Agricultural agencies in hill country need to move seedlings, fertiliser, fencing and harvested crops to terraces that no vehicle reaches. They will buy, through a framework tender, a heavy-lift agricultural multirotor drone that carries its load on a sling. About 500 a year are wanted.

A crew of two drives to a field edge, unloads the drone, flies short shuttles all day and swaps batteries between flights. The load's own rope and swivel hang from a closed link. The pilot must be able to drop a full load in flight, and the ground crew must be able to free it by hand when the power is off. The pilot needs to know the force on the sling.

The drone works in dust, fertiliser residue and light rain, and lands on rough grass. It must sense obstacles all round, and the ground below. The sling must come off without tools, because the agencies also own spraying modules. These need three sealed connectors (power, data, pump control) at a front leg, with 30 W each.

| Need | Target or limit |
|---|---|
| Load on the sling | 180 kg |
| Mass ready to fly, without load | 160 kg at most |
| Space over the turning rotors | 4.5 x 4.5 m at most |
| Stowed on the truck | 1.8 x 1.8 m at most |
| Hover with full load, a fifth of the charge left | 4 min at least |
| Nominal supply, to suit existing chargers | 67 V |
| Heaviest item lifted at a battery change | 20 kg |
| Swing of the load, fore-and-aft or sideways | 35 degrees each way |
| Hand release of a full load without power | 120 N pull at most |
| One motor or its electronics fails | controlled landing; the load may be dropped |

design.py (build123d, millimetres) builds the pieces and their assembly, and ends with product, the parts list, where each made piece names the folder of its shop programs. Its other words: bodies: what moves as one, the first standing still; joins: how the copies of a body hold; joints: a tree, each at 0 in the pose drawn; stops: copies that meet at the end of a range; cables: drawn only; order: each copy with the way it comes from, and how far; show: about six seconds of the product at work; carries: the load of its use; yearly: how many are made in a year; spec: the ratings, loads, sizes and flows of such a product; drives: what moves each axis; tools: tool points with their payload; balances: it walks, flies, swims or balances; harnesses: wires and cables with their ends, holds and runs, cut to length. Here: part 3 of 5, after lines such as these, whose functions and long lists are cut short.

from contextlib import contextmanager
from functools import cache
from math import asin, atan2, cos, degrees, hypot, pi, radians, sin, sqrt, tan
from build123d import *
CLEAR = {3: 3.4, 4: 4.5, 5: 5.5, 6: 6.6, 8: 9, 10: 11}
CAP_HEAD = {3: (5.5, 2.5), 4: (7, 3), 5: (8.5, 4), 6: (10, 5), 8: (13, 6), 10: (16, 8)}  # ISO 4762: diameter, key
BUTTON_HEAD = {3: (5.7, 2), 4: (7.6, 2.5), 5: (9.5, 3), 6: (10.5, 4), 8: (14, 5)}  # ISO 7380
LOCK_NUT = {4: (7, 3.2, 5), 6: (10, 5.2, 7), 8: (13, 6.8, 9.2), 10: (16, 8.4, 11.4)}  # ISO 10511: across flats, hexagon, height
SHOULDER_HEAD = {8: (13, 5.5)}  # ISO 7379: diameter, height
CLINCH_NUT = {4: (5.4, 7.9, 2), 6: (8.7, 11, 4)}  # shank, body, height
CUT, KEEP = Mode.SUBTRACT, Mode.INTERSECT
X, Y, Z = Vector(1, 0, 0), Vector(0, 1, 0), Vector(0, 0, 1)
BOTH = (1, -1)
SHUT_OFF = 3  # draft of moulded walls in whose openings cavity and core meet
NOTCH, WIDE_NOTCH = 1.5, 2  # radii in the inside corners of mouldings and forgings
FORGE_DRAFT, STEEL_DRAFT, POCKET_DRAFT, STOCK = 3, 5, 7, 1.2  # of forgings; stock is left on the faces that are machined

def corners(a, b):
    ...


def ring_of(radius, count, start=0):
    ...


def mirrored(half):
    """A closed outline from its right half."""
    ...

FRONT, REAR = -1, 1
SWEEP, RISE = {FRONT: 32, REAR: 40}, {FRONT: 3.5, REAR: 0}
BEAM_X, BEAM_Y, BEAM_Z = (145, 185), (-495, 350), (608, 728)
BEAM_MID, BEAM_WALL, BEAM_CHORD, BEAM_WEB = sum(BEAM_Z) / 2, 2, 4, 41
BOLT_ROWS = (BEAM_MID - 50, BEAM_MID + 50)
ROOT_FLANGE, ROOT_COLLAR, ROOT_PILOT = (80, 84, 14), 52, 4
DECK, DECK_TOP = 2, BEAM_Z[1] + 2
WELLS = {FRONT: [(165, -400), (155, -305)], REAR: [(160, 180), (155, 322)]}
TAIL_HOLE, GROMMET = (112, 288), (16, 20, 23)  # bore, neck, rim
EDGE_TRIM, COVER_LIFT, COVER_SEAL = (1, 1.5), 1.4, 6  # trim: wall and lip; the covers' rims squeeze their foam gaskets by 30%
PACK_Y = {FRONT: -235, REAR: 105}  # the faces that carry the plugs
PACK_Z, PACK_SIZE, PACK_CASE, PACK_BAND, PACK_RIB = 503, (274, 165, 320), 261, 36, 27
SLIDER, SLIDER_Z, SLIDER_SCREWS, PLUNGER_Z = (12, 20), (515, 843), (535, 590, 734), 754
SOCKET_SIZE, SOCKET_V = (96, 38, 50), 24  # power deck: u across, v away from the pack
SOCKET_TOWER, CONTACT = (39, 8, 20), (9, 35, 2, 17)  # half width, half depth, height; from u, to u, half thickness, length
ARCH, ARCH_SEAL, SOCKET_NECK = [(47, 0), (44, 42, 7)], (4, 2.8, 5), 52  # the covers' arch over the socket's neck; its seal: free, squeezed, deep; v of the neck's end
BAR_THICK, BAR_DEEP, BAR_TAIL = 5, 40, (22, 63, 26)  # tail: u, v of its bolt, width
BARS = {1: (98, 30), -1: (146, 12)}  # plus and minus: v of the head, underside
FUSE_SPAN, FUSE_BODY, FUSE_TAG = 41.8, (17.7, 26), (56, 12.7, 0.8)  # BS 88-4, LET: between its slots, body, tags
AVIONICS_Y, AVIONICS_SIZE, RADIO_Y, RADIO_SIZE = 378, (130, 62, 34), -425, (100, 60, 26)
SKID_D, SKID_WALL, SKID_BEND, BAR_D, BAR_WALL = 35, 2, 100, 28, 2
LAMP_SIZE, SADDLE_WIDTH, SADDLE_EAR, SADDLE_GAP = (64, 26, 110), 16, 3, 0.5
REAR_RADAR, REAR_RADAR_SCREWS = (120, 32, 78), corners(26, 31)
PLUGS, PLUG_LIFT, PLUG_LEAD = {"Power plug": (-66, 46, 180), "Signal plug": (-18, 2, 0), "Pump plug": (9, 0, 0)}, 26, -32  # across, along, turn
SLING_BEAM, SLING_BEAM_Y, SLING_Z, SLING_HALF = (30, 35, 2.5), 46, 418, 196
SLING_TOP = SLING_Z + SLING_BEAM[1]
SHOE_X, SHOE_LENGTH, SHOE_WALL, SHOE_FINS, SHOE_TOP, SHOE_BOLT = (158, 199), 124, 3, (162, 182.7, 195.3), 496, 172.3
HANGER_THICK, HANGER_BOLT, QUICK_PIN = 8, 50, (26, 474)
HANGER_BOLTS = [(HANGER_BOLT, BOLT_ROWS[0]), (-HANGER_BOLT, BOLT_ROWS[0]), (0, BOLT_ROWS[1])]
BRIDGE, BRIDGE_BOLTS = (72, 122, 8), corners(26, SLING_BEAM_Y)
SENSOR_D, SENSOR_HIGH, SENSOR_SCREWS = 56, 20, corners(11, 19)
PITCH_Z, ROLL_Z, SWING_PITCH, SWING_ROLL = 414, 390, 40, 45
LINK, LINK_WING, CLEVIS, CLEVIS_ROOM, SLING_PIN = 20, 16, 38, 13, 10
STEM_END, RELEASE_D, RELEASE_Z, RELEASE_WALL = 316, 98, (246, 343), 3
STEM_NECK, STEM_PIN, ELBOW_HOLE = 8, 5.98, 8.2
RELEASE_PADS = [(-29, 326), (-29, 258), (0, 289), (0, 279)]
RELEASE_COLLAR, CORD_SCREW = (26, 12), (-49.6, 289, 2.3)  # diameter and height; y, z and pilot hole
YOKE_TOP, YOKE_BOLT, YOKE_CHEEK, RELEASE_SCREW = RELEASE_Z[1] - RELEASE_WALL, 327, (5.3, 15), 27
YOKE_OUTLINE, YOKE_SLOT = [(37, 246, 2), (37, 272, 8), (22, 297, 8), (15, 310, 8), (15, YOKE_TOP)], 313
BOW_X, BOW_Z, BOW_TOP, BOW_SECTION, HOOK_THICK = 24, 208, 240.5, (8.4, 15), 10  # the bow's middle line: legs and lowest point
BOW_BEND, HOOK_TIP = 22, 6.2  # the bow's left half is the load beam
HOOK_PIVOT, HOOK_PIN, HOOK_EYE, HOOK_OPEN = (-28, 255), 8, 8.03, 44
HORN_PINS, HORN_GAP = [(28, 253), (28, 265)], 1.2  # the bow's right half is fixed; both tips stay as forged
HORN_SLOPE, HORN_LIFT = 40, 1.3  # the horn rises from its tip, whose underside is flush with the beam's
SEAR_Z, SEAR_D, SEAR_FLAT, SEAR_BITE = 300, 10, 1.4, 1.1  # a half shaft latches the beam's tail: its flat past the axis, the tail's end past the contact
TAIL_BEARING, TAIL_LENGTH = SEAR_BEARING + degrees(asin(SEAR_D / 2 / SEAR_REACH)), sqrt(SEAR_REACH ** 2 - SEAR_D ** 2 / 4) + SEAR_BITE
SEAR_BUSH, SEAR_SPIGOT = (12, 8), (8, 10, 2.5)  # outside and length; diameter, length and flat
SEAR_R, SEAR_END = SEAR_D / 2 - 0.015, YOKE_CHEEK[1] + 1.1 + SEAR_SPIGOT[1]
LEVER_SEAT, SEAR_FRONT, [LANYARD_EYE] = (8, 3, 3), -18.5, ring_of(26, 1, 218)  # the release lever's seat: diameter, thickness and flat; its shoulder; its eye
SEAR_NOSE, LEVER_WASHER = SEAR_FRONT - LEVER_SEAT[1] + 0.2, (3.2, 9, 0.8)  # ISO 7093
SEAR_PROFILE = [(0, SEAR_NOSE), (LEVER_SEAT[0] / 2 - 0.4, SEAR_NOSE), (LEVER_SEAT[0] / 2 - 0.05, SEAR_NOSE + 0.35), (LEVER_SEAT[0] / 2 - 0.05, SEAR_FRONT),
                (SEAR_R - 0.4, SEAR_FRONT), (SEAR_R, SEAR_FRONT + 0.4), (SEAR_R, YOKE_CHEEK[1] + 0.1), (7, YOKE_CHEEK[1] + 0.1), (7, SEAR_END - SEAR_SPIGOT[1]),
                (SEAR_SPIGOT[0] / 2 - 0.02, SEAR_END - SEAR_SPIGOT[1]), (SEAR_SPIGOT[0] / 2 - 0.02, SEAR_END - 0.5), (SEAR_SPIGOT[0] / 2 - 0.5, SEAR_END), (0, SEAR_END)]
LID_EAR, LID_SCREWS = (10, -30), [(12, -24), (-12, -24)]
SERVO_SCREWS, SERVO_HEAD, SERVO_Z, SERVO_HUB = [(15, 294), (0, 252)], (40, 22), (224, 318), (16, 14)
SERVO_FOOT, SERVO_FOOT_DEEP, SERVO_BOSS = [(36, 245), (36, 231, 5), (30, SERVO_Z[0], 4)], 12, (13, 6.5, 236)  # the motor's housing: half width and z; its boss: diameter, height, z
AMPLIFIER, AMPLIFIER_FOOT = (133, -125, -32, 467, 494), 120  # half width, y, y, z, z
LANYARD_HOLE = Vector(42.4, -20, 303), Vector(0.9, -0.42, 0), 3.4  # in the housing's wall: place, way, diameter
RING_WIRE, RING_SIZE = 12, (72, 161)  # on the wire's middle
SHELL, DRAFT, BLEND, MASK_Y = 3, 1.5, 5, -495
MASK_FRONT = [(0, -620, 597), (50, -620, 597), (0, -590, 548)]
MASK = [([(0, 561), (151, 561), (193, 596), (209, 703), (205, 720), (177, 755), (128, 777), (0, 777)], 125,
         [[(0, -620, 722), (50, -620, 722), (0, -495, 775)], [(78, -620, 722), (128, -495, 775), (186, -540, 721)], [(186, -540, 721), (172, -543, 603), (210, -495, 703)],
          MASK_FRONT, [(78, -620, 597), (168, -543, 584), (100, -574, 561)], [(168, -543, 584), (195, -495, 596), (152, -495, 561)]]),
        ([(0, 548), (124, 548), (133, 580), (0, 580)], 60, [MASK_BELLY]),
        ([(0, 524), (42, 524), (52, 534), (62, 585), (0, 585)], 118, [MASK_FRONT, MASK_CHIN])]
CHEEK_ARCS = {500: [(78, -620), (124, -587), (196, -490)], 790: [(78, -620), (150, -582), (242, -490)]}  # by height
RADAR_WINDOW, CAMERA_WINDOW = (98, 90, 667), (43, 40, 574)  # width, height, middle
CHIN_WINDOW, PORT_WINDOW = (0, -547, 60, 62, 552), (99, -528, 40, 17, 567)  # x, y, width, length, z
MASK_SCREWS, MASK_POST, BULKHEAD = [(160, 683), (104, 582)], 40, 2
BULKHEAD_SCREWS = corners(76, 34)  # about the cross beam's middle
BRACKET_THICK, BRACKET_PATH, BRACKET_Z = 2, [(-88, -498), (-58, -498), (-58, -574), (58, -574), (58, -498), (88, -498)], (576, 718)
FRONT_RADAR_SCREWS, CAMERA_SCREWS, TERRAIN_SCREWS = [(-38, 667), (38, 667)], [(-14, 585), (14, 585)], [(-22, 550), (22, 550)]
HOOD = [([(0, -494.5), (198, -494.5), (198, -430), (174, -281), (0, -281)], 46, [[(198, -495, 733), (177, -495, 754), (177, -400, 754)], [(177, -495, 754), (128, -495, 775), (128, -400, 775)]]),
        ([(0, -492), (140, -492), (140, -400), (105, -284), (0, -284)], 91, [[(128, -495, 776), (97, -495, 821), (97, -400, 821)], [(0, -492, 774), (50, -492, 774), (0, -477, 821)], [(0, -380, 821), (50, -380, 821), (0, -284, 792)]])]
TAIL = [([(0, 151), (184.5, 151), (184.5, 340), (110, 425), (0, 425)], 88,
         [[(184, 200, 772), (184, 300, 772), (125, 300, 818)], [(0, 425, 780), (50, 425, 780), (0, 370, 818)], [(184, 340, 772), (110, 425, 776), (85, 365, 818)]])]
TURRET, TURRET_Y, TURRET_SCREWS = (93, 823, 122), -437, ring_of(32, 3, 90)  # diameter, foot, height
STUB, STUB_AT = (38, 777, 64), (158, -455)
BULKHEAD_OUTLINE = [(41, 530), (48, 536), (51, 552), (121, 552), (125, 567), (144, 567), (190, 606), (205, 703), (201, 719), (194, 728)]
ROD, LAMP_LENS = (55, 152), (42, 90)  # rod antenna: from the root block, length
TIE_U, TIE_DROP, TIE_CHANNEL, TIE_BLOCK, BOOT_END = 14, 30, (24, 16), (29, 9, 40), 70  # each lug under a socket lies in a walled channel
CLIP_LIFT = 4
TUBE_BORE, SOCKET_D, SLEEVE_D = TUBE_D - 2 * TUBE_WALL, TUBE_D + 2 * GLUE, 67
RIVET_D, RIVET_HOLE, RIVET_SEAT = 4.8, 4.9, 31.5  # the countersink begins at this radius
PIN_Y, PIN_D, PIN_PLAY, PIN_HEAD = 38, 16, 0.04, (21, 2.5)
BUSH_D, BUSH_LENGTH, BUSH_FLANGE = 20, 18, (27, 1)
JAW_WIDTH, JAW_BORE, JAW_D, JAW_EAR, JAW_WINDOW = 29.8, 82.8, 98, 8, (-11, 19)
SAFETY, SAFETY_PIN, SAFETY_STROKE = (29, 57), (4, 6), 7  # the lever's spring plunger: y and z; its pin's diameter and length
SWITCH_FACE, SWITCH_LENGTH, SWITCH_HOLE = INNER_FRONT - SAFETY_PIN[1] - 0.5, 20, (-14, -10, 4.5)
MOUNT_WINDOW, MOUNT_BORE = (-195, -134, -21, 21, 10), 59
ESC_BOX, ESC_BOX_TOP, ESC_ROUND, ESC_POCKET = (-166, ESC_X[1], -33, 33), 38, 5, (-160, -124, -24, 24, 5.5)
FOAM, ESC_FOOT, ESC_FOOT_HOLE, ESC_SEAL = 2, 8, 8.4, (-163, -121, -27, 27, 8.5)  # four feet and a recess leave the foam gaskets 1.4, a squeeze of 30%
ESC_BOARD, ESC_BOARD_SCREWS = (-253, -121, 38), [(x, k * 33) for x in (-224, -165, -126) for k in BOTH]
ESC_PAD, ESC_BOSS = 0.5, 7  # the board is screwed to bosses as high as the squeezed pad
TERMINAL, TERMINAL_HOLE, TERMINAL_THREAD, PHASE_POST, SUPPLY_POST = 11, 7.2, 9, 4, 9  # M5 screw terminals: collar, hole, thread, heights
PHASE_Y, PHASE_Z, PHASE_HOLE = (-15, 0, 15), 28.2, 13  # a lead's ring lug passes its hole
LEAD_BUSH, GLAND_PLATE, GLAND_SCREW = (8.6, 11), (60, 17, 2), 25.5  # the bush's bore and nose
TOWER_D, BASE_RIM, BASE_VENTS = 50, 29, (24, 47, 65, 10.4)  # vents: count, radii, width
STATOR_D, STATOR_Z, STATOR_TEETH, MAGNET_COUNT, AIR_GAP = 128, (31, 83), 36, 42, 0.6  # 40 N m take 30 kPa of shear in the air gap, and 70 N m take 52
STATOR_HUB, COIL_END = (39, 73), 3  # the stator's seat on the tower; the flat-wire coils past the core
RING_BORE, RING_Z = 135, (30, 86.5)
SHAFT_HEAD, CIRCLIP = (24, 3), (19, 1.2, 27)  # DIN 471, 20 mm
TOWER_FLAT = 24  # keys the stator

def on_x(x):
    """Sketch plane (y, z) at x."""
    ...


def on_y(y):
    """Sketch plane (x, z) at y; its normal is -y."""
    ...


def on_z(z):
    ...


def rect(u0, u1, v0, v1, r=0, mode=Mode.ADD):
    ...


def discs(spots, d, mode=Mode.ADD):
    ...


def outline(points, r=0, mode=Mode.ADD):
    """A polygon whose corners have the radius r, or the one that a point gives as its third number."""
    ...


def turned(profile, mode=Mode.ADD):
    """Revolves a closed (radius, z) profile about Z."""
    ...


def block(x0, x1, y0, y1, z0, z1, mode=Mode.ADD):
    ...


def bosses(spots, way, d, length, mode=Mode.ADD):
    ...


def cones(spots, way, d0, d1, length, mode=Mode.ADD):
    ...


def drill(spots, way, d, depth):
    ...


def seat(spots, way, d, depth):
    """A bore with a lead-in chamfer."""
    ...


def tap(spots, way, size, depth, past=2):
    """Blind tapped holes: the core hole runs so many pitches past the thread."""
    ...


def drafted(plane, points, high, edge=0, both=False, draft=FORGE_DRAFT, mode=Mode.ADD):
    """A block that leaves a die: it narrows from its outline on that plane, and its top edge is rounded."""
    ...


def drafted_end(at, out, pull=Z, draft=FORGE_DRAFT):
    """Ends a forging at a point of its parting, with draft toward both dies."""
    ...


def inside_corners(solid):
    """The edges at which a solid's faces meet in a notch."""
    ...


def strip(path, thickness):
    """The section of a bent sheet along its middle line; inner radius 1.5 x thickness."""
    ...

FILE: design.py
def make_stator():
    """Laminated core on a vented hub, with one flat-wire coil on each tooth."""
    z0, z1 = STATOR_Z
    with BuildPart() as part:
        with BuildSketch(on_z(z0)):
            Circle(44)
            Circle(39, mode=CUT)
            with PolarLocations(STATOR_D / 2 - 1.7, STATOR_TEETH):
                Rectangle(3, 8.6)
        extrude(amount=z1 - z0)
        with BuildSketch(on_z(STATOR_HUB[0])):
            Circle(39)
            Circle(TOWER_D / 2 + 0.03, mode=CUT)
            rect(TOWER_FLAT + 0.05, TOWER_D / 2 + 1, -8, 8)
            discs(ring_of(33, 12), 10, CUT)
        extrude(amount=STATOR_HUB[1] - STATOR_HUB[0])
        with BuildSketch(on_z(z0 - COIL_END)):
            with PolarLocations(0, STATOR_TEETH):
                Polygon((43, -3.4), (STATOR_D / 2 - 2, -4.9), (STATOR_D / 2 - 2, 4.9), (43, 3.4), align=None)
        extrude(amount=z1 - z0 + 2 * COIL_END)
        cones([(0, 0, STATOR_HUB[0])], Z, TOWER_D + 1.6, TOWER_D, 0.8, CUT)
    return part.part


def make_magnet_ring():
    """Arc magnets with gaps between them."""
    with BuildPart() as part:
        with BuildSketch(on_z(STATOR_Z[0])):
            Circle(RING_BORE / 2 - 0.04)
            Circle(STATOR_D / 2 + AIR_GAP, mode=CUT)
            with PolarLocations(STATOR_D / 2 + 1, MAGNET_COUNT):
                Rectangle(5, 1.6, mode=CUT)
        extrude(amount=STATOR_Z[1] - STATOR_Z[0])
    return part.part


# ---------------------------------------------------------------- sling

def make_hanger():
    """Flat in x (along the beam) and y (upward)."""
    (low, high), (pin, foot) = BOLT_ROWS, QUICK_PIN
    with BuildPart() as part:
        with BuildSketch():
            outline(mirrored([(pin + 14, foot - 14), (HANGER_BOLT + 16, low), (12, high + 10)]), 10)
            outline(mirrored([(pin - 2, foot + 16), (HANGER_BOLT - 20, low - 24)]), 8, CUT)
            outline(mirrored([(HANGER_BOLT - 20, low + 14), (9, high - 20)]), 8, CUT)
            discs(HANGER_BOLTS, CLEAR[8], CUT)
            with Locations([(k * pin, foot) for k in BOTH]):
                SlotOverall(SLING_PIN + 1.5, SLING_PIN + 0.3, mode=CUT)
        extrude(amount=HANGER_THICK)
    return part.part


def shoe_section():
    with BuildSketch() as section:
        rect(*SHOE_X, SLING_Z - SHOE_WALL, SLING_TOP + SHOE_WALL + 1, 1)
        rect(0, SLING_HALF, SLING_Z, SLING_TOP + 0.4, mode=CUT)
        for x in SHOE_FINS:
            rect(x - 2, x + 2, SLING_TOP + 1, SHOE_TOP, 1)
    return section.sketch


def make_sling_shoe():
    with BuildPart() as part:
        extrude(Plane.XZ * shoe_section(), amount=SHOE_LENGTH / 2, both=True)
        drill([(SHOE_BOLT, k * SLING_BEAM_Y, SHOE_TOP) for k in BOTH], -Z, CLEAR[6], SHOE_TOP - SLING_Z + SHOE_WALL)
        drill([(SHOE_X[0], k * QUICK_PIN[0], QUICK_PIN[1]) for k in BOTH], X, SLING_PIN + 0.1, SHOE_X[1] - SHOE_X[0])
    return part.part


def make_sling_beam():
    width, high, wall = SLING_BEAM
    with BuildPart() as part:
        with BuildSketch(Plane.YZ):
            Rectangle(width, high)
            Rectangle(width - 2 * wall, high - 2 * wall, mode=CUT)
        extrude(amount=SLING_HALF, both=True)
        drill([(k * x, 0, high / 2) for x in (SHOE_BOLT, AMPLIFIER_FOOT, BRIDGE_BOLTS[0][0]) for k in BOTH], -Z, CLEAR[6], high)
    return part.part


def make_sensor_bridge():
    with BuildPart() as part:
        with BuildSketch():
            RectangleRounded(*BRIDGE[:2], 6)
            discs(BRIDGE_BOLTS, CLEAR[6], CUT)
            discs(SENSOR_SCREWS, CLEAR[5], CUT)
        extrude(amount=BRIDGE[2])
    return part.part


def make_sling_fork():
    top = SLING_TOP - SENSOR_HIGH - PITCH_Z
    with BuildPart() as part:
        with BuildSketch(Plane.YZ):
            outline([(-11, top), (-11, -11, 10), (11, -11, 10), (11, top)])
            Circle(SLING_PIN / 2 + 0.05, mode=CUT)
        extrude(amount=CLEVIS / 2, both=True)
        block(-LINK / 2 - 0.2, LINK / 2 + 0.2, -LINK, LINK, -LINK, top, CUT)
        with BuildSketch(on_z(CLEVIS_ROOM)):
            RectangleRounded(CLEVIS, 50, 6)
        extrude(amount=top - CLEVIS_ROOM)
        drill([(*p, top) for p in SENSOR_SCREWS], -Z, CLEAR[5], top - CLEVIS_ROOM)
    return part.part


def make_cross_link():
    """Each end has two wings. At the end of a swing, a wing's facet lies flat on the clevis's floor, out to 10 mm from the pin."""
    pins = PITCH_Z - ROLL_Z
    with BuildPart() as part:
        for plane, swing, z, up, mode in ((Plane.YZ, SWING_PITCH, 0, 1, Mode.ADD), (Plane.XZ, SWING_ROLL, -pins, -1, KEEP)):
            s, c = sin(radians(swing)), cos(radians(swing))
            half = [(CLEVIS_ROOM * s, CLEVIS_ROOM * c, 4), (LINK_WING, (CLEVIS_ROOM - LINK_WING * s) / c), (LINK_WING, -1), (LINK / 2, -9, 5.2), (LINK / 2, -pins - CLEVIS_ROOM)]
            with BuildSketch(plane):
                outline(mirrored([(u, z + up * v, *r) for u, v, *r in half]))
                discs([(0, z)], SLING_PIN + 0.1, CUT)
            extrude(amount=LINK_WING + 1, both=True, mode=mode)
    return part.part


def make_sling_stem():
    with BuildPart() as part:
        with BuildSketch(Plane.XZ):
            outline([(-10.5, -CLEVIS_ROOM - STEM_NECK), (10.5, -CLEVIS_ROOM - STEM_NECK), (10.5, 10.5, 10), (-10.5, 10.5, 10)])
            Circle(SLING_PIN / 2 + 0.05, mode=CUT)
        extrude(amount=CLEVIS / 2, both=True)
        block(-LINK, LINK, -LINK / 2 - 0.2, LINK / 2 + 0.2, -CLEVIS_ROOM, LINK, CUT)
        bosses([(0, 0, STEM_END - ROLL_Z)], Z, LINK - 0.1, ROLL_Z - STEM_END - CLEVIS_ROOM - STEM_NECK)
        drill([(-LINK, 0, YOKE_BOLT - ROLL_Z)], X, 6.1, 2 * LINK)
    return part.part

def make_release_yoke():
    """Carries the load from the hook's pivot and its sear up to the stem."""
    gap, cheek = YOKE_CHEEK
    across = lambda spots, d: drill([(x, -cheek, z) for x, z in spots], Y, d, 2 * cheek)
    with BuildPart() as part:
        with BuildSketch(Plane.XZ):
            outline(mirrored(YOKE_OUTLINE))
        extrude(amount=cheek, both=True)
        block(-15, 15, -RELEASE_SCREW - 7, RELEASE_SCREW + 7, YOKE_TOP - 8, YOKE_TOP)
        for x, _ in LID_SCREWS:
            block(x - LID_EAR[0] / 2, x + LID_EAR[0] / 2, LID_EAR[1], -cheek, RELEASE_Z[0], RELEASE_Z[0] + 8)
        with BuildSketch(Plane.YZ):
            rect(-gap, gap, 0, YOKE_SLOT, 5.2)
        extrude(amount=RELEASE_D, both=True, mode=CUT)
        seat([(0, 0, YOKE_TOP)], -Z, LINK, YOKE_TOP - STEM_END)
        drill([(-15, 0, YOKE_BOLT)], X, STEM_PIN, 30)
        drill([(0, k * RELEASE_SCREW, YOKE_TOP) for k in BOTH], -Z, 4, 8)
        drill([(*p, RELEASE_Z[0]) for p in LID_SCREWS], Z, 4, 8)
        across([HOOK_PIVOT], HOOK_PIN)
        across(HORN_PINS, STEM_PIN)
        across(SERVO_SCREWS, CLEAR[4])
        for k in BOTH:
            seat([(0, k * cheek, SEAR_Z)], -k * Y, SEAR_BUSH[0], cheek)
    return part.part


def release_cup(wall):
    z0, z1 = RELEASE_Z
    with BuildPart() as part:
        cones([(0, 0, z0)], Z, RELEASE_D - 2 * wall, RELEASE_D - 3 - 2 * wall, z1 - z0 - wall)
        fillet(part.edges().sort_by(Axis.Z)[-1], 9 - wall)
    return part.part


def release_outside():
    with BuildPart() as part:
        with BuildSketch(on_y(-RELEASE_D / 4)):
            with Locations(RELEASE_PADS):
                Rectangle(11, 6)
        extrude(amount=RELEASE_D / 2)
        add(release_cup(-1.2), mode=KEEP)
        add(release_cup(0))
        cones([(0, 0, RELEASE_Z[1])], Z, RELEASE_COLLAR[0], RELEASE_COLLAR[0] - 0.6, RELEASE_COLLAR[1])
        fillet(inside_corners(part.part).group_by(Axis.Z)[-1], NOTCH)
    return part.part


def make_release_housing(drilled=True):
    with BuildPart() as part:
        add(release_outside())
        add(release_cup(RELEASE_WALL), mode=CUT)
        cones([(0, 0, YOKE_TOP)], Z, LINK + 0.4, LINK + 0.8, RELEASE_WALL + RELEASE_COLLAR[1], CUT)
        drill([(0, k * RELEASE_SCREW, RELEASE_Z[1]) for k in BOTH], -Z, CLEAR[4], RELEASE_WALL)
        if drilled:
            drill([(-RELEASE_D, 0, YOKE_BOLT)], X, ELBOW_HOLE, 2 * RELEASE_D)
            drill([LANYARD_HOLE[0] - LANYARD_HOLE[1] * RELEASE_WALL], *LANYARD_HOLE[1:], 2 * RELEASE_WALL)
            drill([(0, *CORD_SCREW[:2])], Y, CORD_SCREW[2], 2 * RELEASE_WALL)
    return part.part


def make_release_lid():
    with BuildPart() as part:
        with BuildSketch():
            Circle(RELEASE_D / 2)
            rect(RELEASE_WALL + 0.5 - RELEASE_D / 2, YOKE_OUTLINE[0][0], -BOW_SECTION[1] / 2 - 0.7, BOW_SECTION[1] / 2 + 0.7, mode=CUT)
            rect(-SERVO_FOOT[0][0] - 0.5, SERVO_FOOT[0][0] + 0.5, YOKE_CHEEK[1] - 0.5, YOKE_CHEEK[1] + SERVO_FOOT_DEEP + 0.5, mode=CUT)
            SlotOverall(RING_SIZE[0] + RING_WIRE + 2, RING_WIRE + 2, rotation=90, mode=CUT)
            rect(-SERVO_HEAD[0] / 2 - 0.5, SERVO_HEAD[0] / 2 + 0.5, YOKE_CHEEK[1] - 0.5, YOKE_CHEEK[1] + SERVO_HEAD[1] + 0.5, mode=CUT)
            discs(LID_SCREWS, CLEAR[4], CUT)
        extrude(amount=2)
    return part.part


def along_tail(along, aside=0, opened=0):
    """(x, z) of a place measured from the hook's pivot, along and beside the flank of its tail."""
    return tuple(Vector(HOOK_PIVOT) + Vector(along, aside).rotate(Axis.Z, TAIL_BEARING - opened))[:2]


def bow_forging(side):
    """Half the round bow, in (x, z) and parted on its middle, with the flat head of the load beam (-1) or of the horn (1)."""
    (wide, deep), (x, z), tip = BOW_SECTION, HOOK_PIVOT, HOOK_TIP + HORN_GAP * (side > 0)
    flank, stop = wide / 2 - deep / 2 * tan(radians(STEEL_DRAFT)), lambda along: (*along_tail(along, 0, HOOK_OPEN), 2.5)
    head = [(x + 11, z + 6, 8), (*along_tail(40, -2), 8), (*along_tail(TAIL_LENGTH + 2, -2), 2.5), (*along_tail(TAIL_LENGTH + 0.5, 8.5), 2.5), (x - 11, z + 4, 12)] if side < 0 else \
           [(HORN_PINS[0][0] - 8, HORN_PINS[0][1] + 5, 4), stop(43), stop(69), (HORN_PINS[0][0] + 8, RELEASE_Z[0], 5)]
    slope, lift = (0, 0) if side < 0 else (HORN_SLOPE, HORN_LIFT)
    floor = lambda at: (at, BOW_Z + lift + (at - tip) * tan(radians(slope)))
    with BuildPart() as part:
        with BuildLine() as middle:
            FilletPolyline(floor(tip - side * wide / 2), floor(side * BOW_X), (side * BOW_X, RELEASE_Z[0] + 4), radius=BOW_BEND)
        with BuildSketch(Plane(floor(tip - side * wide / 2), x_dir=Y.rotate(Axis.Z, slope), z_dir=X.rotate(Axis.Z, slope))):
            outline(mirrored([(flank, -deep / 2, 3.6), (wide / 2, 0), (flank, deep / 2, 3.6)]))
        sweep(path=middle.wire())
        drafted_end((tip, 0, 0), -side * X, draft=STEEL_DRAFT)
        drafted_end((0, RELEASE_Z[0] + 3, 0), Y, draft=30)
        drafted(Plane.XY, [(side * (BOW_X + 3), BOW_TOP - 7, 2.2), (side * (BOW_X - 3), BOW_TOP - 7, 2.2), *head], HOOK_THICK / 2 + 1, 1.5, both=True, draft=STEEL_DRAFT)
    return part.part


def head_faces():
    for k in BOTH:
        block(-RELEASE_D, RELEASE_D, BOW_TOP, YOKE_TOP, k * HOOK_THICK / 2, k * HOOK_THICK, CUT)


def make_hook():
    """The load beam of a cargo hook. The load hangs beside its pivot, so 1770 N press the tail on the sear with 940 N, and throw the beam open when the sear turns away.
    Its tip then slopes by 44 degrees, and sheds the link even dry. It is shut by hand, with the link laid on it. The hardened bow works at 400 MPa, a third of its yield."""
    with BuildPart() as part:
        add(bow_forging(-1))
        head_faces()
        with BuildSketch():
            outline([along_tail(28, -8), (*along_tail(41), 8), along_tail(TAIL_LENGTH), along_tail(TAIL_LENGTH - 2.5, 13), along_tail(TAIL_LENGTH + 9, 13), along_tail(TAIL_LENGTH + 9, -8)])
            discs([HOOK_PIVOT], HOOK_EYE)
        extrude(amount=HOOK_THICK, both=True, mode=CUT)
    return part.part


def make_hook_horn():
    """Too steep for the link to rest on, so that the load always hangs on the beam. Its tip is the beam's shut stop, and its head the open one."""
    with BuildPart() as part:
        add(bow_forging(1))
        head_faces()
        drill([(*p, -HOOK_THICK / 2) for p in HORN_PINS], Z, 6.1, HOOK_THICK)
    return part.part


def make_release_lever():
    """In the sear's frame. Without power, a pull of 90 N on the lanyard turns the sear, and the servo with it, and drops the full load."""
    (d, thick, flat), (x, y) = LEVER_SEAT, LANYARD_EYE
    with BuildPart() as part:
        with BuildSketch(on_z(SEAR_FRONT - thick)):
            Circle(d / 2 + 4)
            with Locations((x / 2, y / 2)):
                SlotCenterToCenter(hypot(x, y), 9, rotation=degrees(atan2(y, x)))
            Circle(d / 2 + 0.08, mode=CUT)
            rect(flat + 0.08, d / 2 + 1, -3, 3)
            discs([LANYARD_EYE], CLEAR[3], CUT)
        extrude(amount=thick)
    return part.part


def make_sear():
    """z along its axis; the half that it keeps at the tail faces -x. Turning it takes 1.2 N m greased and 3.4 N m dry."""
    d, length, flat = SEAR_SPIGOT
    with BuildPart() as part:
        turned(SEAR_PROFILE)
        block(-SEAR_FLAT, SEAR_D, -SEAR_D, SEAR_D, -YOKE_CHEEK[0] - 0.2, YOKE_CHEEK[0] + 0.2, CUT)
        block(flat, d, -d, d, SEAR_END - length, SEAR_END, CUT)
        block(LEVER_SEAT[2], d, -d, d, SEAR_NOSE, SEAR_FRONT, CUT)
        tap([(0, 0, SEAR_NOSE)], Z, 3, 6)
    return part.part


# ---------------------------------------------------------------- shells

def faceted(plane, rim, depth, facets, wall, draft=DRAFT):
    """A drafted block on that plane with its facets cut off on both sides; with a wall, the room inside it."""
    with BuildPart() as part:
        with BuildSketch(plane):
            outline(mirrored(rim))
            if wall:
                offset(amount=-wall, kind=Kind.INTERSECTION)
        middle = plane.from_local_coords((0, sum(p[1] for p in rim) / len(rim) + 3))
        extrude(amount=depth - wall, taper=draft)
        for facet in facets:
            for k in BOTH:
                a, b, c = (Vector(k * x, y, z) for x, y, z in facet)
                normal = (b - a).cross(c - a)
                split(bisect_by=Plane(a, z_dir=normal if normal.dot(a - middle) > 0 else -normal).offset(-wall), keep=Keep.BOTTOM)
    return part.part


def blended(solid, plane, wall):
    """Rounds all edges of a shell's body but those of its rim, which lies on that plane."""
    return solid.fillet(BLEND - wall, [edge for edge in solid.edges() if plane.to_local_coords(edge.center()).Z > 0.01])


@cache
def mask_body(wall):
    back = on_y(MASK_Y)
    with BuildPart() as face:
        for z, arc in CHEEK_ARCS.items():
            arc = [(x - 0.6 * wall, y + 0.8 * wall) for x, y in [(arc[0][0] - 8, arc[0][1] - 4), *arc[1:]]]
            left = [(-x, y) for x, y in arc]
            with BuildSketch(on_z(z)):
                with BuildLine():
                    ThreePointArc(*arc)
                    Line(arc[2], left[2])
                    ThreePointArc(*left[::-1])
                    Line(left[0], arc[0])
                make_face()
        loft(ruled=True)
        add(faceted(back, *MASK[0], wall), mode=KEEP)
    with BuildPart() as part:
        add(blended(face.part, back, wall))
        for rows in MASK[1:]:
            add(blended(faceted(back, *rows, wall), back, wall))
        fillet(inside_corners(part.part).filter_by_position(Axis.X, 0, BEAM_X[1]), WIDE_NOTCH)
        split(bisect_by=Plane.YZ)
        mirror(about=Plane.YZ)
    return part.part


MASK_WELLS = [(k * x, MASK_Y - BULKHEAD - MASK_POST, z) for x, z in MASK_SCREWS for k in BOTH]


def under_window(x, y, width, length, top):
    """What opens a window in the mask's underside, from below."""
    with BuildPart() as part:
        with BuildSketch(on_z(top)):
            rect(x - width / 2, x + width / 2, y - length / 2, y + length / 2, 4 if length > 20 else 8)
        extrude(amount=-90, taper=-DRAFT)
    return part.part


def mask_outside():
    with BuildPart() as part:
        add(mask_body(0))
        cones([(x, y - SHELL, z) for x, y, z in MASK_WELLS], -Y, 8.4, 10.6, 70, CUT)
    return part.part


def mask_inside():
    with BuildPart() as part:
        add(mask_body(SHELL))
        cones(MASK_WELLS, -Y, 13, 15.4, 73, CUT)
        fillet(part.edges(Select.NEW).filter_by(GeomType.LINE, reverse=True), NOTCH)
    return part.part


def mask_openings():
    """What opens the screw holes and the windows of radar and camera."""
    with BuildPart() as part:
        bosses(MASK_WELLS, -Y, CLEAR[4], SHELL)
        for (width, high, z), r in ((RADAR_WINDOW, 4), (CAMERA_WINDOW, 9)):
            with BuildSketch(on_y(-585)):
                rect(-width / 2 - 0.6, width / 2 + 0.6, z - high / 2 - 0.6, z + high / 2 + 0.6, r)
            extrude(amount=40, taper=1)
    return part.part


def make_nose_mask():
    with BuildPart() as part:
        add(mask_outside())
        add(mask_inside(), mode=CUT)
        add(mask_openings(), mode=CUT)
        add(under_window(*CHIN_WINDOW), mode=CUT)
        add(under_window(*PORT_WINDOW), mode=CUT)
    return part.part


def pane(window):
    with BuildPart() as part:
        with BuildSketch():
            RectangleRounded(window[2] + 5, window[3] + 8, 3)
        extrude(amount=1)
    return part.part


def pane_frame(window, facet):
    """On the inside of a facet, over its window."""
    (_, y0, z0), _, (_, y1, z1) = facet
    slope = (z1 - z0) / (y1 - y0)
    return Plane((*window[:2], z0 + slope * (window[1] - y0) + SHELL * hypot(1, slope)), x_dir=X, z_dir=(0, -slope, 1)).location


def make_chin_pane():
    return pane(CHIN_WINDOW)


def make_port_pane():
    # No sensor stands behind this window
    return pane(PORT_WINDOW)


def cover_body(end, wall):
    with BuildPart() as part:
        for rows in HOOD if end == FRONT else TAIL:
            add(blended(faceted(on_z(DECK_TOP), *rows, wall, SHUT_OFF), on_z(DECK_TOP), wall))
        if end == FRONT:
            for (d, top, _), spots in ((TURRET, [(0, TURRET_Y)]), (STUB, [(k * STUB_AT[0], STUB_AT[1]) for k in BOTH])):
                cones([(*p, top - wall) for p in spots], -Z, d + 2 - 2 * wall, d + 9 - 2 * wall, top - DECK_TOP - wall)
            fillet(inside_corners(part.part), WIDE_NOTCH)
    return part.part


def cover_outside(end):
    with BuildPart() as part:
        add(cover_body(end, 0))
        cones([(k * x, y, DECK_TOP + SHELL) for x, y in WELLS[end] for k in BOTH], Z, 10, 14, 90, CUT)
        fillet(inside_corners(part.part).group_by(Axis.Z)[0], NOTCH)
    return part.part


def cover(end):
    """The hood over the front deck, or the tail cover; four screws in wells hold it."""
    feet = [(k * x, y, DECK_TOP) for x, y in WELLS[end] for k in BOTH]
    opening = lambda u, half, high: outline([(u - half - 3, DECK_TOP - 1), (u + half + 3, DECK_TOP - 1), (u + half, DECK_TOP + high, 4), (u - half, DECK_TOP + high, 4)])
    with BuildPart() as wells:
        cones(feet, Z, 15, 19, 93)
    with BuildPart() as part:
        add(cover_outside(end))
        add(cover_body(end, SHELL) - wells.part, mode=CUT)
        fillet(inside_corners(part.part), NOTCH)
        drill(feet, Z, CLEAR[4], SHELL)
        add(Pos(0, 0, DECK_TOP) * Box(500, 1100, 2 * COVER_LIFT, mode=Mode.PRIVATE) - wells.part, mode=CUT)
        with BuildSketch(on_y(PACK_Y[end] + end * SOCKET_NECK)), Locations((0, DECK_TOP)):
            arch()
        extrude(amount=10, both=True, mode=CUT)
        if end == FRONT:
            with BuildSketch(on_y(MASK_Y)):
                opening(0, 95, 36)
            extrude(amount=8, both=True, mode=CUT)
            drill([(0, TURRET_Y, TURRET[1])], -Z, 30, SHELL)
            drill([(x, y + TURRET_Y, TURRET[1]) for x, y in TURRET_SCREWS], -Z, CLEAR[4], SHELL)
            drill([(k * STUB_AT[0], STUB_AT[1], STUB[1]) for k in BOTH], -Z, 12.4, SHELL)
        else:
            for k in BOTH:
                with BuildSketch(on_x(k * BEAM_X[1])):
                    opening(232, 28, 33)
                extrude(amount=8, both=True, mode=CUT)
    return part.part


def make_nose_hood():
    return cover(FRONT)


def make_tail_cover():
    return cover(REAR)


def cover_gasket(rim):
    with BuildPart() as part:
        with BuildSketch(on_z(DECK_TOP)):
            outline(mirrored(rim), BLEND)
        extrude(amount=FOAM)
        with BuildSketch(on_z(DECK_TOP)):
            outline(mirrored(rim))
            offset(amount=-COVER_SEAL, kind=Kind.INTERSECTION)
        extrude(amount=FOAM, mode=CUT)
    return part.part


def make_hood_gasket():
    return cover_gasket(HOOD[0][0])


def make_tail_gasket():
    return cover_gasket(TAIL[0][0])


def arch_seal_outline():
    (foot, _), (half, high, r), (free, squeezed, _) = *ARCH, ARCH_SEAL
    outside, inside = (mirrored([(foot - inset, FOAM), (half - inset, high - inset, r - inset)]) for inset in (squeezed - free, squeezed))
    return outside + inside[::-1]


def make_arch_seal():
    with BuildPart() as part:
        with BuildSketch():
            outline(arch_seal_outline())
        extrude(amount=ARCH_SEAL[2])
    return part.part


def make_nose_bulkhead():
    """Closes the back of the mask below the deck. Flat in x and y (upward)."""
    with BuildPart() as part:
        with BuildSketch():
            outline(mirrored(BULKHEAD_OUTLINE), 1.5)
            discs([(x, z + BEAM_MID) for x, z in BULKHEAD_SCREWS] + TERRAIN_SCREWS, CLEAR[4], CUT)
            discs([(x, z) for x, _, z in MASK_WELLS], CLINCH_NUT[4][0], CUT)
        extrude(amount=BULKHEAD)
    return part.part


def make_sensor_bracket():
    with BuildPart() as part:
        extrude(on_z(BRACKET_Z[0]) * strip(BRACKET_PATH, BRACKET_THICK), amount=BRACKET_Z[1] - BRACKET_Z[0], dir=Z)
        with BuildSketch(on_y(MASK_Y)):
            discs([(x, z + BEAM_MID) for x, z in BULKHEAD_SCREWS] + FRONT_RADAR_SCREWS, CLEAR[4])
            discs(CAMERA_SCREWS, CLEAR[3])
            rect(-26, 26, 630, 700, 6)
            rect(-8, 8, 560, 592, 3)
        extrude(amount=100, mode=CUT)
    return part.part


# ---------------------------------------------------------------- standard parts and bought units

def ring(bore, d, high):
    with BuildPart() as part:
        turned([(bore / 2, 0), (d / 2, 0), (d / 2, high), (bore / 2, high)])
    return part.part


def hexagon(across, z, high, mode=Mode.ADD):
    with BuildSketch(on_z(z)) as face:
        RegularPolygon(across / 2, 6, major_radius=False)
    extrude(face.sketch, amount=high, mode=mode)


def cap_screw(d, length):
    head, key = CAP_HEAD[d]
    with BuildPart() as part:
        turned([(0, -length), (d / 2, -length), (d / 2, 0), (head / 2, 0), (head / 2, 0.9 * d), (0.45 * head, d), (0, d)])
        hexagon(key, d, -0.55 * d, CUT)
    return part.part


def button_screw(d, length):
    head, key = BUTTON_HEAD[d]
    with BuildPart() as part:
        turned([(0, -length), (d / 2, -length), (d / 2, 0), (head / 2, 0), (head / 2, 0.12 * d), (0.62 * key, 0.55 * d), (0, 0.55 * d)])
        hexagon(key, 0.55 * d, -0.35 * d, CUT)
    return part.part


def lock_nut(d):
    across, high, total = LOCK_NUT[d]
    with BuildPart() as part:
        hexagon(across, 0, high)
        bosses([(0, 0, high)], Z, 0.88 * across, total - high)
        drill([(0, 0, 0)], Z, d, total)
    return part.part


def clinch_nut(d):
    shank, outside, high = CLINCH_NUT[d]
    with BuildPart() as part:
        turned([(d / 2, -0.9), (shank / 2, -0.9), (shank / 2, 0), (outside / 2, 0), (outside / 2, high), (d / 2, high)])
    return part.part


def hex_nut(d, across, high):
    with BuildPart() as part:
        hexagon(across, 0, high)
        drill([(0, 0, 0)], Z, d, high)
    return part.part


def shoulder_screw(d, length, thread, run):
    (head, high), r = SHOULDER_HEAD[d], d / 2 - 0.02
    with BuildPart() as part:
        turned([(0, -length - run), (thread / 2, -length - run), (thread / 2, -length), (r, -length), (r, 0), (head / 2, 0), (head / 2, high), (0, high)])
        hexagon(d / 2, high, -high / 2, CUT)
    return part.part


def standoff(d, length):
    with BuildPart() as part:
        hexagon(1.75 * d, 0, length)
        bosses([(0, 0, 0)], -Z, d, d + 1)
        drill([(0, 0, length)], -Z, d, 2.5 * d)
    return part.part


def make_flanged_bush():
    bore, (flange, thick) = PIN_D / 2 + 0.01, BUSH_FLANGE
    with BuildPart() as part:
        turned([(bore, thick), (flange / 2, thick), (flange / 2, 0), (BUSH_D / 2 + 0.02, 0), (BUSH_D / 2 + 0.02, 1 - BUSH_LENGTH), (BUSH_D / 2 - 0.5, -BUSH_LENGTH), (bore, -BUSH_LENGTH)])
    return part.part


def make_blind_rivet():
    """As set; z from the tube's axis."""
    r, inside, neck = RIVET_D / 2, TUBE_BORE / 2 - 0.2, RIVET_SEAT - (RIVET_HOLE - RIVET_D) / 2
    with BuildPart() as part:
        turned([(0, inside - 4), (r, inside - 4), (r + 0.8, inside - 1), (r + 0.8, inside), (r, inside), (r, neck), (r + 1.7, neck + 1.7), (0, neck + 1.7)])
    return part.part


def make_circlip():
    with BuildPart() as part:
        add(ring(CIRCLIP[0], CIRCLIP[2], CIRCLIP[1]))
        block(0, CIRCLIP[2], -1.5, 1.5, 0, CIRCLIP[1], CUT)
    return part.part


def make_e_clip():
    with BuildPart() as part:
        add(ring(8, 16, 1))
        block(0, 8, -3.3, 3.3, 0, 1, CUT)
    return part.part


def make_clevis_pin():
    r = SLING_PIN / 2
    with BuildPart() as part:
        turned([(0, 2.5), (7.5, 2.5), (7.5, 0), (r, 0), (r, -CLEVIS - 0.1), (4, -CLEVIS - 0.1), (4, -CLEVIS - 1.15), (r, -CLEVIS - 1.15), (r, -CLEVIS - 3), (r - 1, -CLEVIS - 4), (0, -CLEVIS - 4)])
    return part.part


def make_quick_pin():
    r, grip = SLING_PIN / 2, SHOE_FINS[2] - SHOE_FINS[0] + 4
    with BuildPart() as part:
        turned([(0, 27), (5, 27), (9, 23), (9, 16), (5, 11), (5, 4), (8, 2), (8, 0), (r, 0), (r, -grip - 5), (r - 1, -grip - 6), (0, -grip - 6)])
        with Locations([(0, k * (r - 1.1), -grip - 1.2) for k in BOTH]):
            Sphere(1.5)
    return part.part


def make_tube_plug():
    r = MOUNT_BORE / 2
    ribs = [p for z in (-2, -5.5, -9) for p in ((r - 2, z), (r + 0.02, z), (r + 0.02, z - 1.5), (r - 2, z - 2.5))]  # drawn as the bore squeezes them
    with BuildPart() as part:
        turned([(0, 0), (r - 2, 0), *ribs, (r - 4, -11.5), (r - 4, -2), (0, -2)])
    return part.part


def make_grommet():
    bore, neck, rim = (d / 2 for d in GROMMET)
    with BuildPart() as part:
        turned([(bore, -2), (rim, -2), (rim, 0), (neck, 0), (neck, DECK), (rim, DECK), (rim, DECK + 2), (bore, DECK + 2)])
    return part.part


def make_lead_bush():
    (bore, nose), seal = (d / 2 for d in LEAD_BUSH), PHASE_HOLE / 2 + 0.35
    with BuildPart() as part:
        turned([(bore, -9), (seal - 0.7, -9), (seal, -8), (seal, 0), (nose, 0), (nose, 3), (bore, 3)])
    return part.part


def terminal(high, spigot):
    """Its collar stands on z = 0, and its spigot is soldered into the board."""
    r = TERMINAL_HOLE / 2 - 0.1
    with BuildPart() as part:
        turned([(0, -spigot), (r, -spigot), (r, 0), (TERMINAL / 2, 0), (TERMINAL / 2, high), (0, high)])
        drill([(0, 0, high)], -Z, 5, TERMINAL_THREAD)
    return part.part


def make_index_plunger():
    with BuildPart() as part:
        turned([(0, 26), (6, 26), (8, 24), (8, 18), (3, 14), (3, -SLIDER[0]), (2, -SLIDER[0]), (2, -SLIDER[0] - 5), (0, -SLIDER[0] - 5)])
        hexagon(10, 0, 6)
    return part.part


def make_safety_body():
    """z from the lever's inboard face."""
    with BuildPart() as part:
        bosses([(0, 0, 6)], Z, 8, JAW_WIDTH - 6)
        hexagon(10, JAW_WIDTH, 5)
        drill([(0, 0, 0)], Z, SAFETY_PIN[0] + 0.1, JAW_WIDTH + 5)
        drill([(0, 0, 10)], Z, 5.6, SAFETY_STROKE + 2)
    return part.part


def make_safety_pin():
    r, tip, knob = SAFETY_PIN[0] / 2, -SAFETY_PIN[1], JAW_WIDTH + 5
    with BuildPart() as part:
        turned([(0, tip), (r - 0.5, tip), (r, tip + 0.5), (r, 10), (2.7, 10), (2.7, 12), (r, 12), (r, knob), (4.5, knob), (4.5, knob + 4), (8, knob + 7), (8, knob + 10), (6, knob + 12), (0, knob + 12)])
    return part.part


def make_latch_switch():
    with BuildPart() as part:
        bosses([(0, 0, 0)], Z, SAFETY_PIN[0], SWITCH_LENGTH)
    return part.part


def make_thermal_pad():
    with BuildPart() as part:
        with BuildSketch():
            rect(*ESC_BOARD[:2], -ESC_BOARD[2], ESC_BOARD[2], 2)
            rect(*ESC_POCKET[:4], mode=CUT)
            discs(ESC_BOARD_SCREWS, ESC_BOSS + 0.5, CUT)
        extrude(amount=ESC_PAD)
    return part.part


def make_battery():
    """In a power frame: its plug overhangs the deck, with its blades in a recess."""
    (width, deep, high), z0 = PACK_SIZE, PACK_Z - DECK_TOP
    with BuildPart() as part:
        with BuildSketch(on_z(z0)):
            rect(-PACK_CASE / 2, PACK_CASE / 2, 3 - deep, -3, 10)
            with Locations([((k - 3.5) * PACK_RIB, v) for k in range(8) for v in (-3, 3 - deep)]):
                Polygon((3, 0), (0, 9), (-3, 0), (0, -9), mode=CUT)
            with Locations([((k - 4) * PACK_RIB, v) for k in range(9) for v in (-3, 3 - deep)]):
                Rectangle(8, 2, mode=CUT)
        extrude(amount=high)
        for z in (z0, z0 + high - PACK_BAND):
            with BuildSketch(on_z(z)):
                rect(-width / 2, width / 2, -deep, 0, 12)
                for k in BOTH:
                    rect(k * PACK_CASE / 2, k * width, -deep / 2 - SLIDER[1] / 2 - 0.3, -deep / 2 + SLIDER[1] / 2 + 0.3, mode=CUT)
            extrude(amount=PACK_BAND)
        block(-50, 50, -12, 43, SOCKET_SIZE[2] + 1.5, z0 + high)
        (wide, thick, tall), (u0, u1, blade, length) = (size + 0.5 for size in SOCKET_TOWER), CONTACT
        roof = SOCKET_SIZE[2] + tall
        block(-wide, wide, SOCKET_V - thick, SOCKET_V + thick, SOCKET_SIZE[2], roof, CUT)
        for k in BOTH:
            block(k * u0, k * u1, SOCKET_V - blade, SOCKET_V + blade, roof - length, roof)
            drill([(k * PACK_CASE / 2, -deep / 2, PLUNGER_Z - DECK_TOP)], -k * X, 4.6, 10)
        with BuildSketch(on_y(-deep / 2)):
            outline(mirrored([(88, z0 + high), (72, z0 + high + 36, 14)]))
            outline(mirrored([(66, z0 + high), (58, z0 + high + 23, 8)]), mode=CUT)
        extrude(amount=13, both=True)
    return part.part


def arch(inset=0):
    """The covers' arch in (u, height), drawn in by this much."""
    (foot, _), (half, high, r) = ARCH
    outline(mirrored([(foot - inset, COVER_LIFT), (half - inset, high - inset, r - inset)]))


def make_battery_socket():
    """Its live contacts lie in the slots of a chamfered tower, out of a finger's reach."""
    (width, deep, high), (u, bolt, _), (wide, thick, tall), (u0, u1, blade, length) = SOCKET_SIZE, BAR_TAIL, SOCKET_TOWER, CONTACT
    (half, v0, v1), (lane, wall) = TIE_BLOCK, TIE_CHANNEL
    with BuildPart() as part:
        block(-wide, wide, SOCKET_V - thick, SOCKET_V + thick, high, high + tall)
        chamfer(part.edges().group_by(Axis.Z)[-1], 3)
        block(-width / 2, width / 2, SOCKET_V - deep / 2, SOCKET_V + deep / 2, 0, high)
        with BuildSketch(on_y(SOCKET_NECK)):
            arch(ARCH_SEAL[1])
        extrude(amount=SOCKET_NECK - SOCKET_V)
        block(-half, half, v0, v1, -TIE_DROP - wall, 0)
        for pole in BOTH:
            block(pole * (u0 - 0.2), pole * (u1 + 0.2), SOCKET_V - blade, SOCKET_V + blade, high + tall - length, high + tall, CUT)
            block(pole * TIE_U - lane / 2, pole * TIE_U + lane / 2, v0 + 3, v1, -TIE_DROP - wall, -TIE_DROP, CUT)
            block(pole * u - 12, pole * u + 12, SOCKET_V, bolt + 10, BARS[pole][1] - 10, BARS[pole][1])
            drill([(pole * u, bolt, BARS[pole][1])], -Z, 8, 10)
            drill([(pole * 40, SOCKET_V, 0)], Z, 5, 12)
            drill([(pole * TIE_U, SOCKET_V, -TIE_DROP)], Z, 8, 14)
    return part.part


def make_lug_boot():
    """Pushed over the terminals under a socket; its walls go on beside and between the lugs' barrels."""
    (half, v0, v1), floor = TIE_BLOCK, -TIE_DROP - TIE_CHANNEL[1]
    with BuildPart() as part:
        block(-half - 2, half + 2, v0 - 2, BOOT_END, floor - 2, 8 - TIE_DROP)
        block(0.2 - half, half - 0.2, v0 + 0.2, BOOT_END, floor, 0, CUT)
        block(-1.5, 1.5, v1 - 0.2, BOOT_END, floor, 8 - TIE_DROP)
    return part.part


def make_motor_fuse():
    (d, length), (span, wide, thick) = FUSE_BODY, FUSE_TAG
    with BuildPart() as part:
        bosses([(-length / 2, 0, d / 2 + 0.3)], X, d, length)
        for k in BOTH:
            block(k * (length / 2 - 3), k * span / 2, -wide / 2, wide / 2, 0, thick)
            drill([(k * FUSE_SPAN / 2, 0, 0)], Z, 6.4, thick)
    return part.part


def edge_trim(window, r, sheet):
    """Lines a rounded window in a sheet that lies on z = 0; about the window's middle."""
    (u0, u1, v0, v1), (wall, lip) = window, EDGE_TRIM
    with BuildPart() as part:
        for z, high, out in ((-wall, wall, lip), (0, sheet, 0), (sheet, wall, lip)):
            with BuildSketch(on_z(z)):
                RectangleRounded(u1 - u0 + 2 * out, v1 - v0 + 2 * out, r + out)
                RectangleRounded(u1 - u0 - 2 * wall, v1 - v0 - 2 * wall, r - wall, mode=CUT)
            extrude(amount=high)
    return part.part


def make_avionics():
    width, deep, high = AVIONICS_SIZE
    with BuildPart() as part:
        block(-width / 2, width / 2, -deep / 2, deep / 2, 0, high)
        block(-width / 2 - 12, width / 2 + 12, -26, 26, 0, 3)
        for k in range(-6, 7):
            block(9 * k - 3, 9 * k + 3, -deep, deep, high - 6, high, CUT)
        drill([(*p, 0) for p in corners(width / 2 + 6, 20)], Z, CLEAR[4], 3)
    return part.part


def make_radio():
    width, deep, high = RADIO_SIZE
    with BuildPart() as part:
        block(-width / 2, width / 2, -deep / 2, deep / 2, 0, high)
        for k in range(-4, 5):
            block(9 * k - 3, 9 * k + 3, -deep, deep, high - 4, high, CUT)
        drill([(k * 40, 0, 0) for k in BOTH], Z, 4, 9)
    return part.part


def make_turret_radar():
    with BuildPart() as part:
        bosses([(0, 0, 0)], Z, TURRET[0], TURRET[2])
        fillet(part.edges().sort_by(Axis.Z)[-1], 4)
        drill([(*p, 0) for p in TURRET_SCREWS], Z, 4, 9)
    return part.part


def make_stub_antenna():
    with BuildPart() as part:
        cones([(0, 0, 0)], Z, STUB[0], STUB[0] - 3, STUB[2])
        fillet(part.edges().sort_by(Axis.Z)[-1], 5)
        bosses([(0, 0, 0)], -Z, 12, 10)
    return part.part


def make_rod_antenna():
    """Under an arm root, whose rise its foot takes out."""
    foot, down = -ROOT_FLANGE[1] / 2, Vector(-sin(radians(RISE[FRONT])), 0, -cos(radians(RISE[FRONT])))
    top = Vector(ROD[0], 0, foot - 12)
    with BuildPart() as part:
        block(0, 16, -23, 23, foot - 3, foot)
        block(14, ROD[0], -9, 9, foot - 5, foot)
        block(ROD[0] - 16, ROD[0] + 11, -9, 9, foot - 14, -SLEEVE_D / 2 - 1.8)
        bosses([top], down, 14, 40)
        cones([top + down * 40], down, 12, 9, ROD[1] - 40)
        drill([(ROOT_FLANGE[2] / 2, k * 17, foot) for k in BOTH], -Z, CLEAR[4], 3)
    return part.part


def make_front_radar():
    (width, high, z), back = RADAR_WINDOW, BRACKET_PATH[2][1] - 1
    with BuildPart() as part:
        with BuildSketch(on_y(back)):
            rect(0.4 - width / 2, width / 2 - 0.4, z - high / 2 + 0.4, z + high / 2 - 0.4, 4)
        extrude(amount=back - MASK_FRONT[0][1] - 0.5)
        drill([(x, back, z) for x, z in FRONT_RADAR_SCREWS], -Y, 4, 9)
    return part.part

def make_camera():
    (width, high, z), back = CAMERA_WINDOW, BRACKET_PATH[2][1] - 1
    top, _, foot = map(Vector, MASK_FRONT)
    face = Plane(foot + (top - foot) * ((z - foot.Z) / (top.Z - foot.Z)), x_dir=X, z_dir=X.cross(top - foot))
    with BuildPart() as part:
        with BuildSketch(on_y(back)):
            rect(0.4 - width / 2, width / 2 - 0.4, z - high / 2 + 0.4, z + high / 2 - 0.4, 9)
        extrude(amount=50)
        split(bisect_by=face, keep=Keep.BOTTOM)
        with BuildSketch(face):
            RectangleRounded(31, 33, 6)
            Circle(11, mode=CUT)
        extrude(amount=-3, mode=CUT)
        cones([face.origin], face.z_dir, 16, 10, 2)
        drill([(x, back, z) for x, z in CAMERA_SCREWS], -Y, 3, 7)
    return part.part


def make_terrain_radar():
    back = MASK_Y - BULKHEAD
    with BuildPart() as part:
        with BuildSketch(Plane.YZ):
            outline([(back, 533), (-570, 550), (-570, 566), (back, 566)])
        extrude(amount=30, both=True)
        drill([(x, back, z) for x, z in TERRAIN_SCREWS], -Y, 4, 9)
    return part.part


def make_rear_radar():
    width, deep, high = REAR_RADAR
    with BuildPart() as part:
        with BuildSketch(Plane.XZ):
            RectangleRounded(width, high, 10)
        extrude(amount=-deep)
        chamfer(part.edges().group_by(Axis.Y)[-1], 5)
        drill([(x, 0, z) for x, z in REAR_RADAR_SCREWS], Y, 4, 9)
    return part.part


def make_lamp_case():
    width, deep, high = LAMP_SIZE
    with BuildPart() as part:
        with BuildSketch(Plane.XZ):
            RectangleRounded(width, high, 6)
        extrude(amount=deep)
        chamfer(part.edges().group_by(Axis.Y)[0], 2)
        with BuildSketch(on_y(-deep)):
            RectangleRounded(*LAMP_LENS, 4)
        extrude(amount=-6, mode=CUT)
        for z in (16, 24, 32, 40, 48):
            for k in BOTH:
                block(-width, width, -7, 0, k * z - 2, k * z + 2, CUT)
        drill([(k * (SKID_D / 2 + 7.5), 0, 0) for k in BOTH], -Y, 4, 12)
    return part.part


def make_lamp_lens():
    deep = LAMP_SIZE[1]
    with BuildPart() as part:
        with BuildSketch(on_y(6 - deep)):
            RectangleRounded(*LAMP_LENS, 4)
            discs([(k * 6, LAMP_LENS[1] / 2 - 6) for k in BOTH], 8, CUT)
        extrude(amount=3)
        cones([(i * 13, 3 - deep, j * 13 - 37) for i in (-1, 0, 1) for j in range(6)], -Y, 11.5, 6, 2.5)
    return part.part


def plug_foot():
    block(-5, 5, 0, 11, -19, 19)
    drill([(0, 11, k * 14) for k in BOTH], -Y, 3, 6)


def make_power_plug():
    """A flat two-pole socket in a saddle with two latching ears."""
    with BuildPart() as part:
        with BuildSketch(on_z(-24)):
            RectangleRounded(20, 14, 4)
        extrude(amount=44)
        cones([(0, 0, -24)], -Z, 11, 7, -24 - PLUG_LEAD)
        block(-19, 19, 3, 11, 0, 12)
        for k in BOTH:
            bosses([(k * 17, 3, -6)], Z, 8, 22)
            bosses([(k * 5, 0, 20)], Z, 8.5, 8)
            drill([(k * 5, 0, 28)], -Z, 4, 10)
        plug_foot()
    return part.part


def make_signal_plug():
    """A round socket with a fluted coupling nut and a cap."""
    with BuildPart() as part:
        turned([(0, PLUG_LEAD), (4, PLUG_LEAD), (6, -24), (8.5, -22), (8.5, -4), (10, -4), (10, 10), (7, 10), (7, 18), (9, 18), (9, 28), (7, 30), (0, 30)])
        drill([(*p, -4) for p in ring_of(10.4, 12, 15)], Z, 2.4, 14)
        plug_foot()
    return part.part


def make_pump_plug():
    """A square socket with a thumb latch."""
    with BuildPart() as part:
        for z0, z1, size in ((-24, 2, (15, 12, 3)), (2, 28, (20, 16, 4))):
            with BuildSketch(on_z(z0)):
                RectangleRounded(*size)
            extrude(amount=z1 - z0)
        cones([(0, 0, -24)], -Z, 10, 7, -24 - PLUG_LEAD)
        with BuildSketch(Plane.YZ):
            outline([(-7, 24), (-10, 22), (-13, -6), (-11, -6), (-9.5, 8), (-7, 10)])
        extrude(amount=4, both=True)
        plug_foot()
    return part.part


def make_lead_clip():
    """Takes a module's lead; its back lies on y = 0."""
    with BuildPart() as part:
        with BuildSketch():
            rect(-9, 9, -2, 0)
            discs([(0, -7)], 13)
            discs([(0, -7)], 9, CUT)
            rect(-3.5, 3.5, -14, -7, mode=CUT)
        extrude(amount=10, both=True)
    return part.part


def make_force_sensor():
    with BuildPart() as part:
        bosses([(0, 0, 0)], -Z, SENSOR_D, SENSOR_HIGH)
        drill([(*p, 0) for p in SENSOR_SCREWS], -Z, 5, 9)
        drill([(*p, -SENSOR_HIGH) for p in SENSOR_SCREWS], Z, 5, 9)
    return part.part


def make_amplifier():
    half, y0, y1, z0, z1 = AMPLIFIER
    with BuildPart() as part:
        with BuildSketch(on_z(z0)):
            rect(-half, half, y0, y1, 5)
        extrude(amount=z1 - z0)
        chamfer(part.edges().group_by(Axis.Z)[-1], 3)
        with BuildSketch(on_z(z0)):
            with Locations((0, (y0 + y1) / 2)), GridLocations(18, 15, 12, 5):
                Rectangle(14, 8)
        extrude(amount=3, mode=CUT)
        for k in BOTH:
            block(k * AMPLIFIER_FOOT - 10, k * AMPLIFIER_FOOT + 10, -SLING_BEAM_Y - 12, -SLING_BEAM_Y + 12, SLING_TOP, z0)
            drill([(k * AMPLIFIER_FOOT, -SLING_BEAM_Y, SLING_TOP)], Z, 6, 13)
    return part.part


def make_servo_case():
    (width, deep), face = SERVO_HEAD, YOKE_CHEEK[1]
    with BuildPart() as part:
        with BuildSketch(on_y(face)):
            rect(-width / 2, width / 2, *SERVO_Z, 5)
        extrude(amount=-deep)
        with BuildSketch(on_y(face)):
            outline(mirrored(SERVO_FOOT))
        extrude(amount=-SERVO_FOOT_DEEP)
        cones([(0, face, SERVO_BOSS[2])], -Y, SERVO_BOSS[0], SERVO_BOSS[0] - 3, SERVO_BOSS[1])
        block(-3.5, 3.5, face - SERVO_BOSS[1] + 1, face, SERVO_BOSS[2], SERVO_FOOT[0][1])
        drill([(0, face, SEAR_Z)], Y, *SERVO_HUB)
        drill([(x, face, z) for x, z in SERVO_SCREWS], Y, 4, 11)
    return part.part


def make_servo_shaft():
    """Hollow, with a flat; in the sear's frame."""
    d, length, flat = SEAR_SPIGOT
    with BuildPart() as part:
        bosses([(0, 0, SEAR_END - length)], Z, SERVO_HUB[0] - 0.06, YOKE_CHEEK[1] + SERVO_HUB[1] - SEAR_END + length)
        with BuildSketch(on_z(SEAR_END - length)):
            Circle(d / 2 + 0.01)
            rect(flat + 0.03, d, -d, d, mode=CUT)
        extrude(amount=length + 0.5, mode=CUT)
    return part.part


def make_sear_bush():
    (d, length), bore = SEAR_BUSH, SEAR_D / 2 + 0.01
    with BuildPart() as part:
        turned([(bore, 0), (d / 2 + 0.015, 0), (d / 2 + 0.015, 0.6 - length), (d / 2 - 0.3, -length), (bore, -length)])
    return part.part


def make_cable_elbow():
    with BuildPart() as part:
        bosses([(-4, 0, 0)], X, 8.1, 8)
        block(0, 10, -6, 6, -14, 10)
        chamfer(part.edges().filter_by(Axis.Y).group_by(Axis.X)[-1].sort_by(Axis.Z)[0], 6)
        drill([(5, -6, 0)], Y, 3, 12)
    return part.part


def make_cord_screw():
    with BuildPart() as part:
        turned([(0, -6.5), (0.4, -6.5), (1.45, -4), (1.45, 0), (2.8, 0), (2.8, 1.2), (1.7, 2.3), (0, 2.3)])
        for size in ((3, 0.7), (0.7, 3)):
            with Locations((0, 0, 2.3)):
                Box(*size, 2.6, mode=CUT)
    return part.part


def make_cable_clip():
    with BuildPart() as part:
        block(-7, 7, -8, 8, 0, 1.5)
        bosses([(-4, 0, CLIP_LIFT)], X, 7, 8)
        drill([(-4, 0, CLIP_LIFT)], X, 4, 8)
    return part.part


def make_master_link():
    with BuildPart() as part:
        with BuildSketch(Plane.YZ, mode=Mode.PRIVATE) as middle:
            SlotOverall(RING_SIZE[1], RING_SIZE[0], rotation=90)
        path = middle.sketch.face().outer_wire()
        with BuildSketch(Plane(path @ 0, z_dir=path % 0)):
            Circle(RING_WIRE / 2)
        sweep(path=path)
    return part.part


def make_dowel():
    with BuildPart() as part:
        bosses([(0, 0, 0)], Z, 6, 30)
        chamfer(part.edges().filter_by(GeomType.CIRCLE), 0.5)
    return part.part


# ---------------------------------------------------------------- parts list

BLACK, SILVER, GREY, WHITE, DARK = "#1e1f21 anodised", "#a9abad anodised", "#8b8d8e anodised", "#e9eaea plastic", "#202122 plastic"
CARBON, GUNMETAL = "#161718 plastic", "#55575a anodised"
AL60, AL70, AL50, DIE_CAST = "aluminium 6061-T6", "aluminium 7075-T6", "aluminium 5052-H32", "aluminium A380"
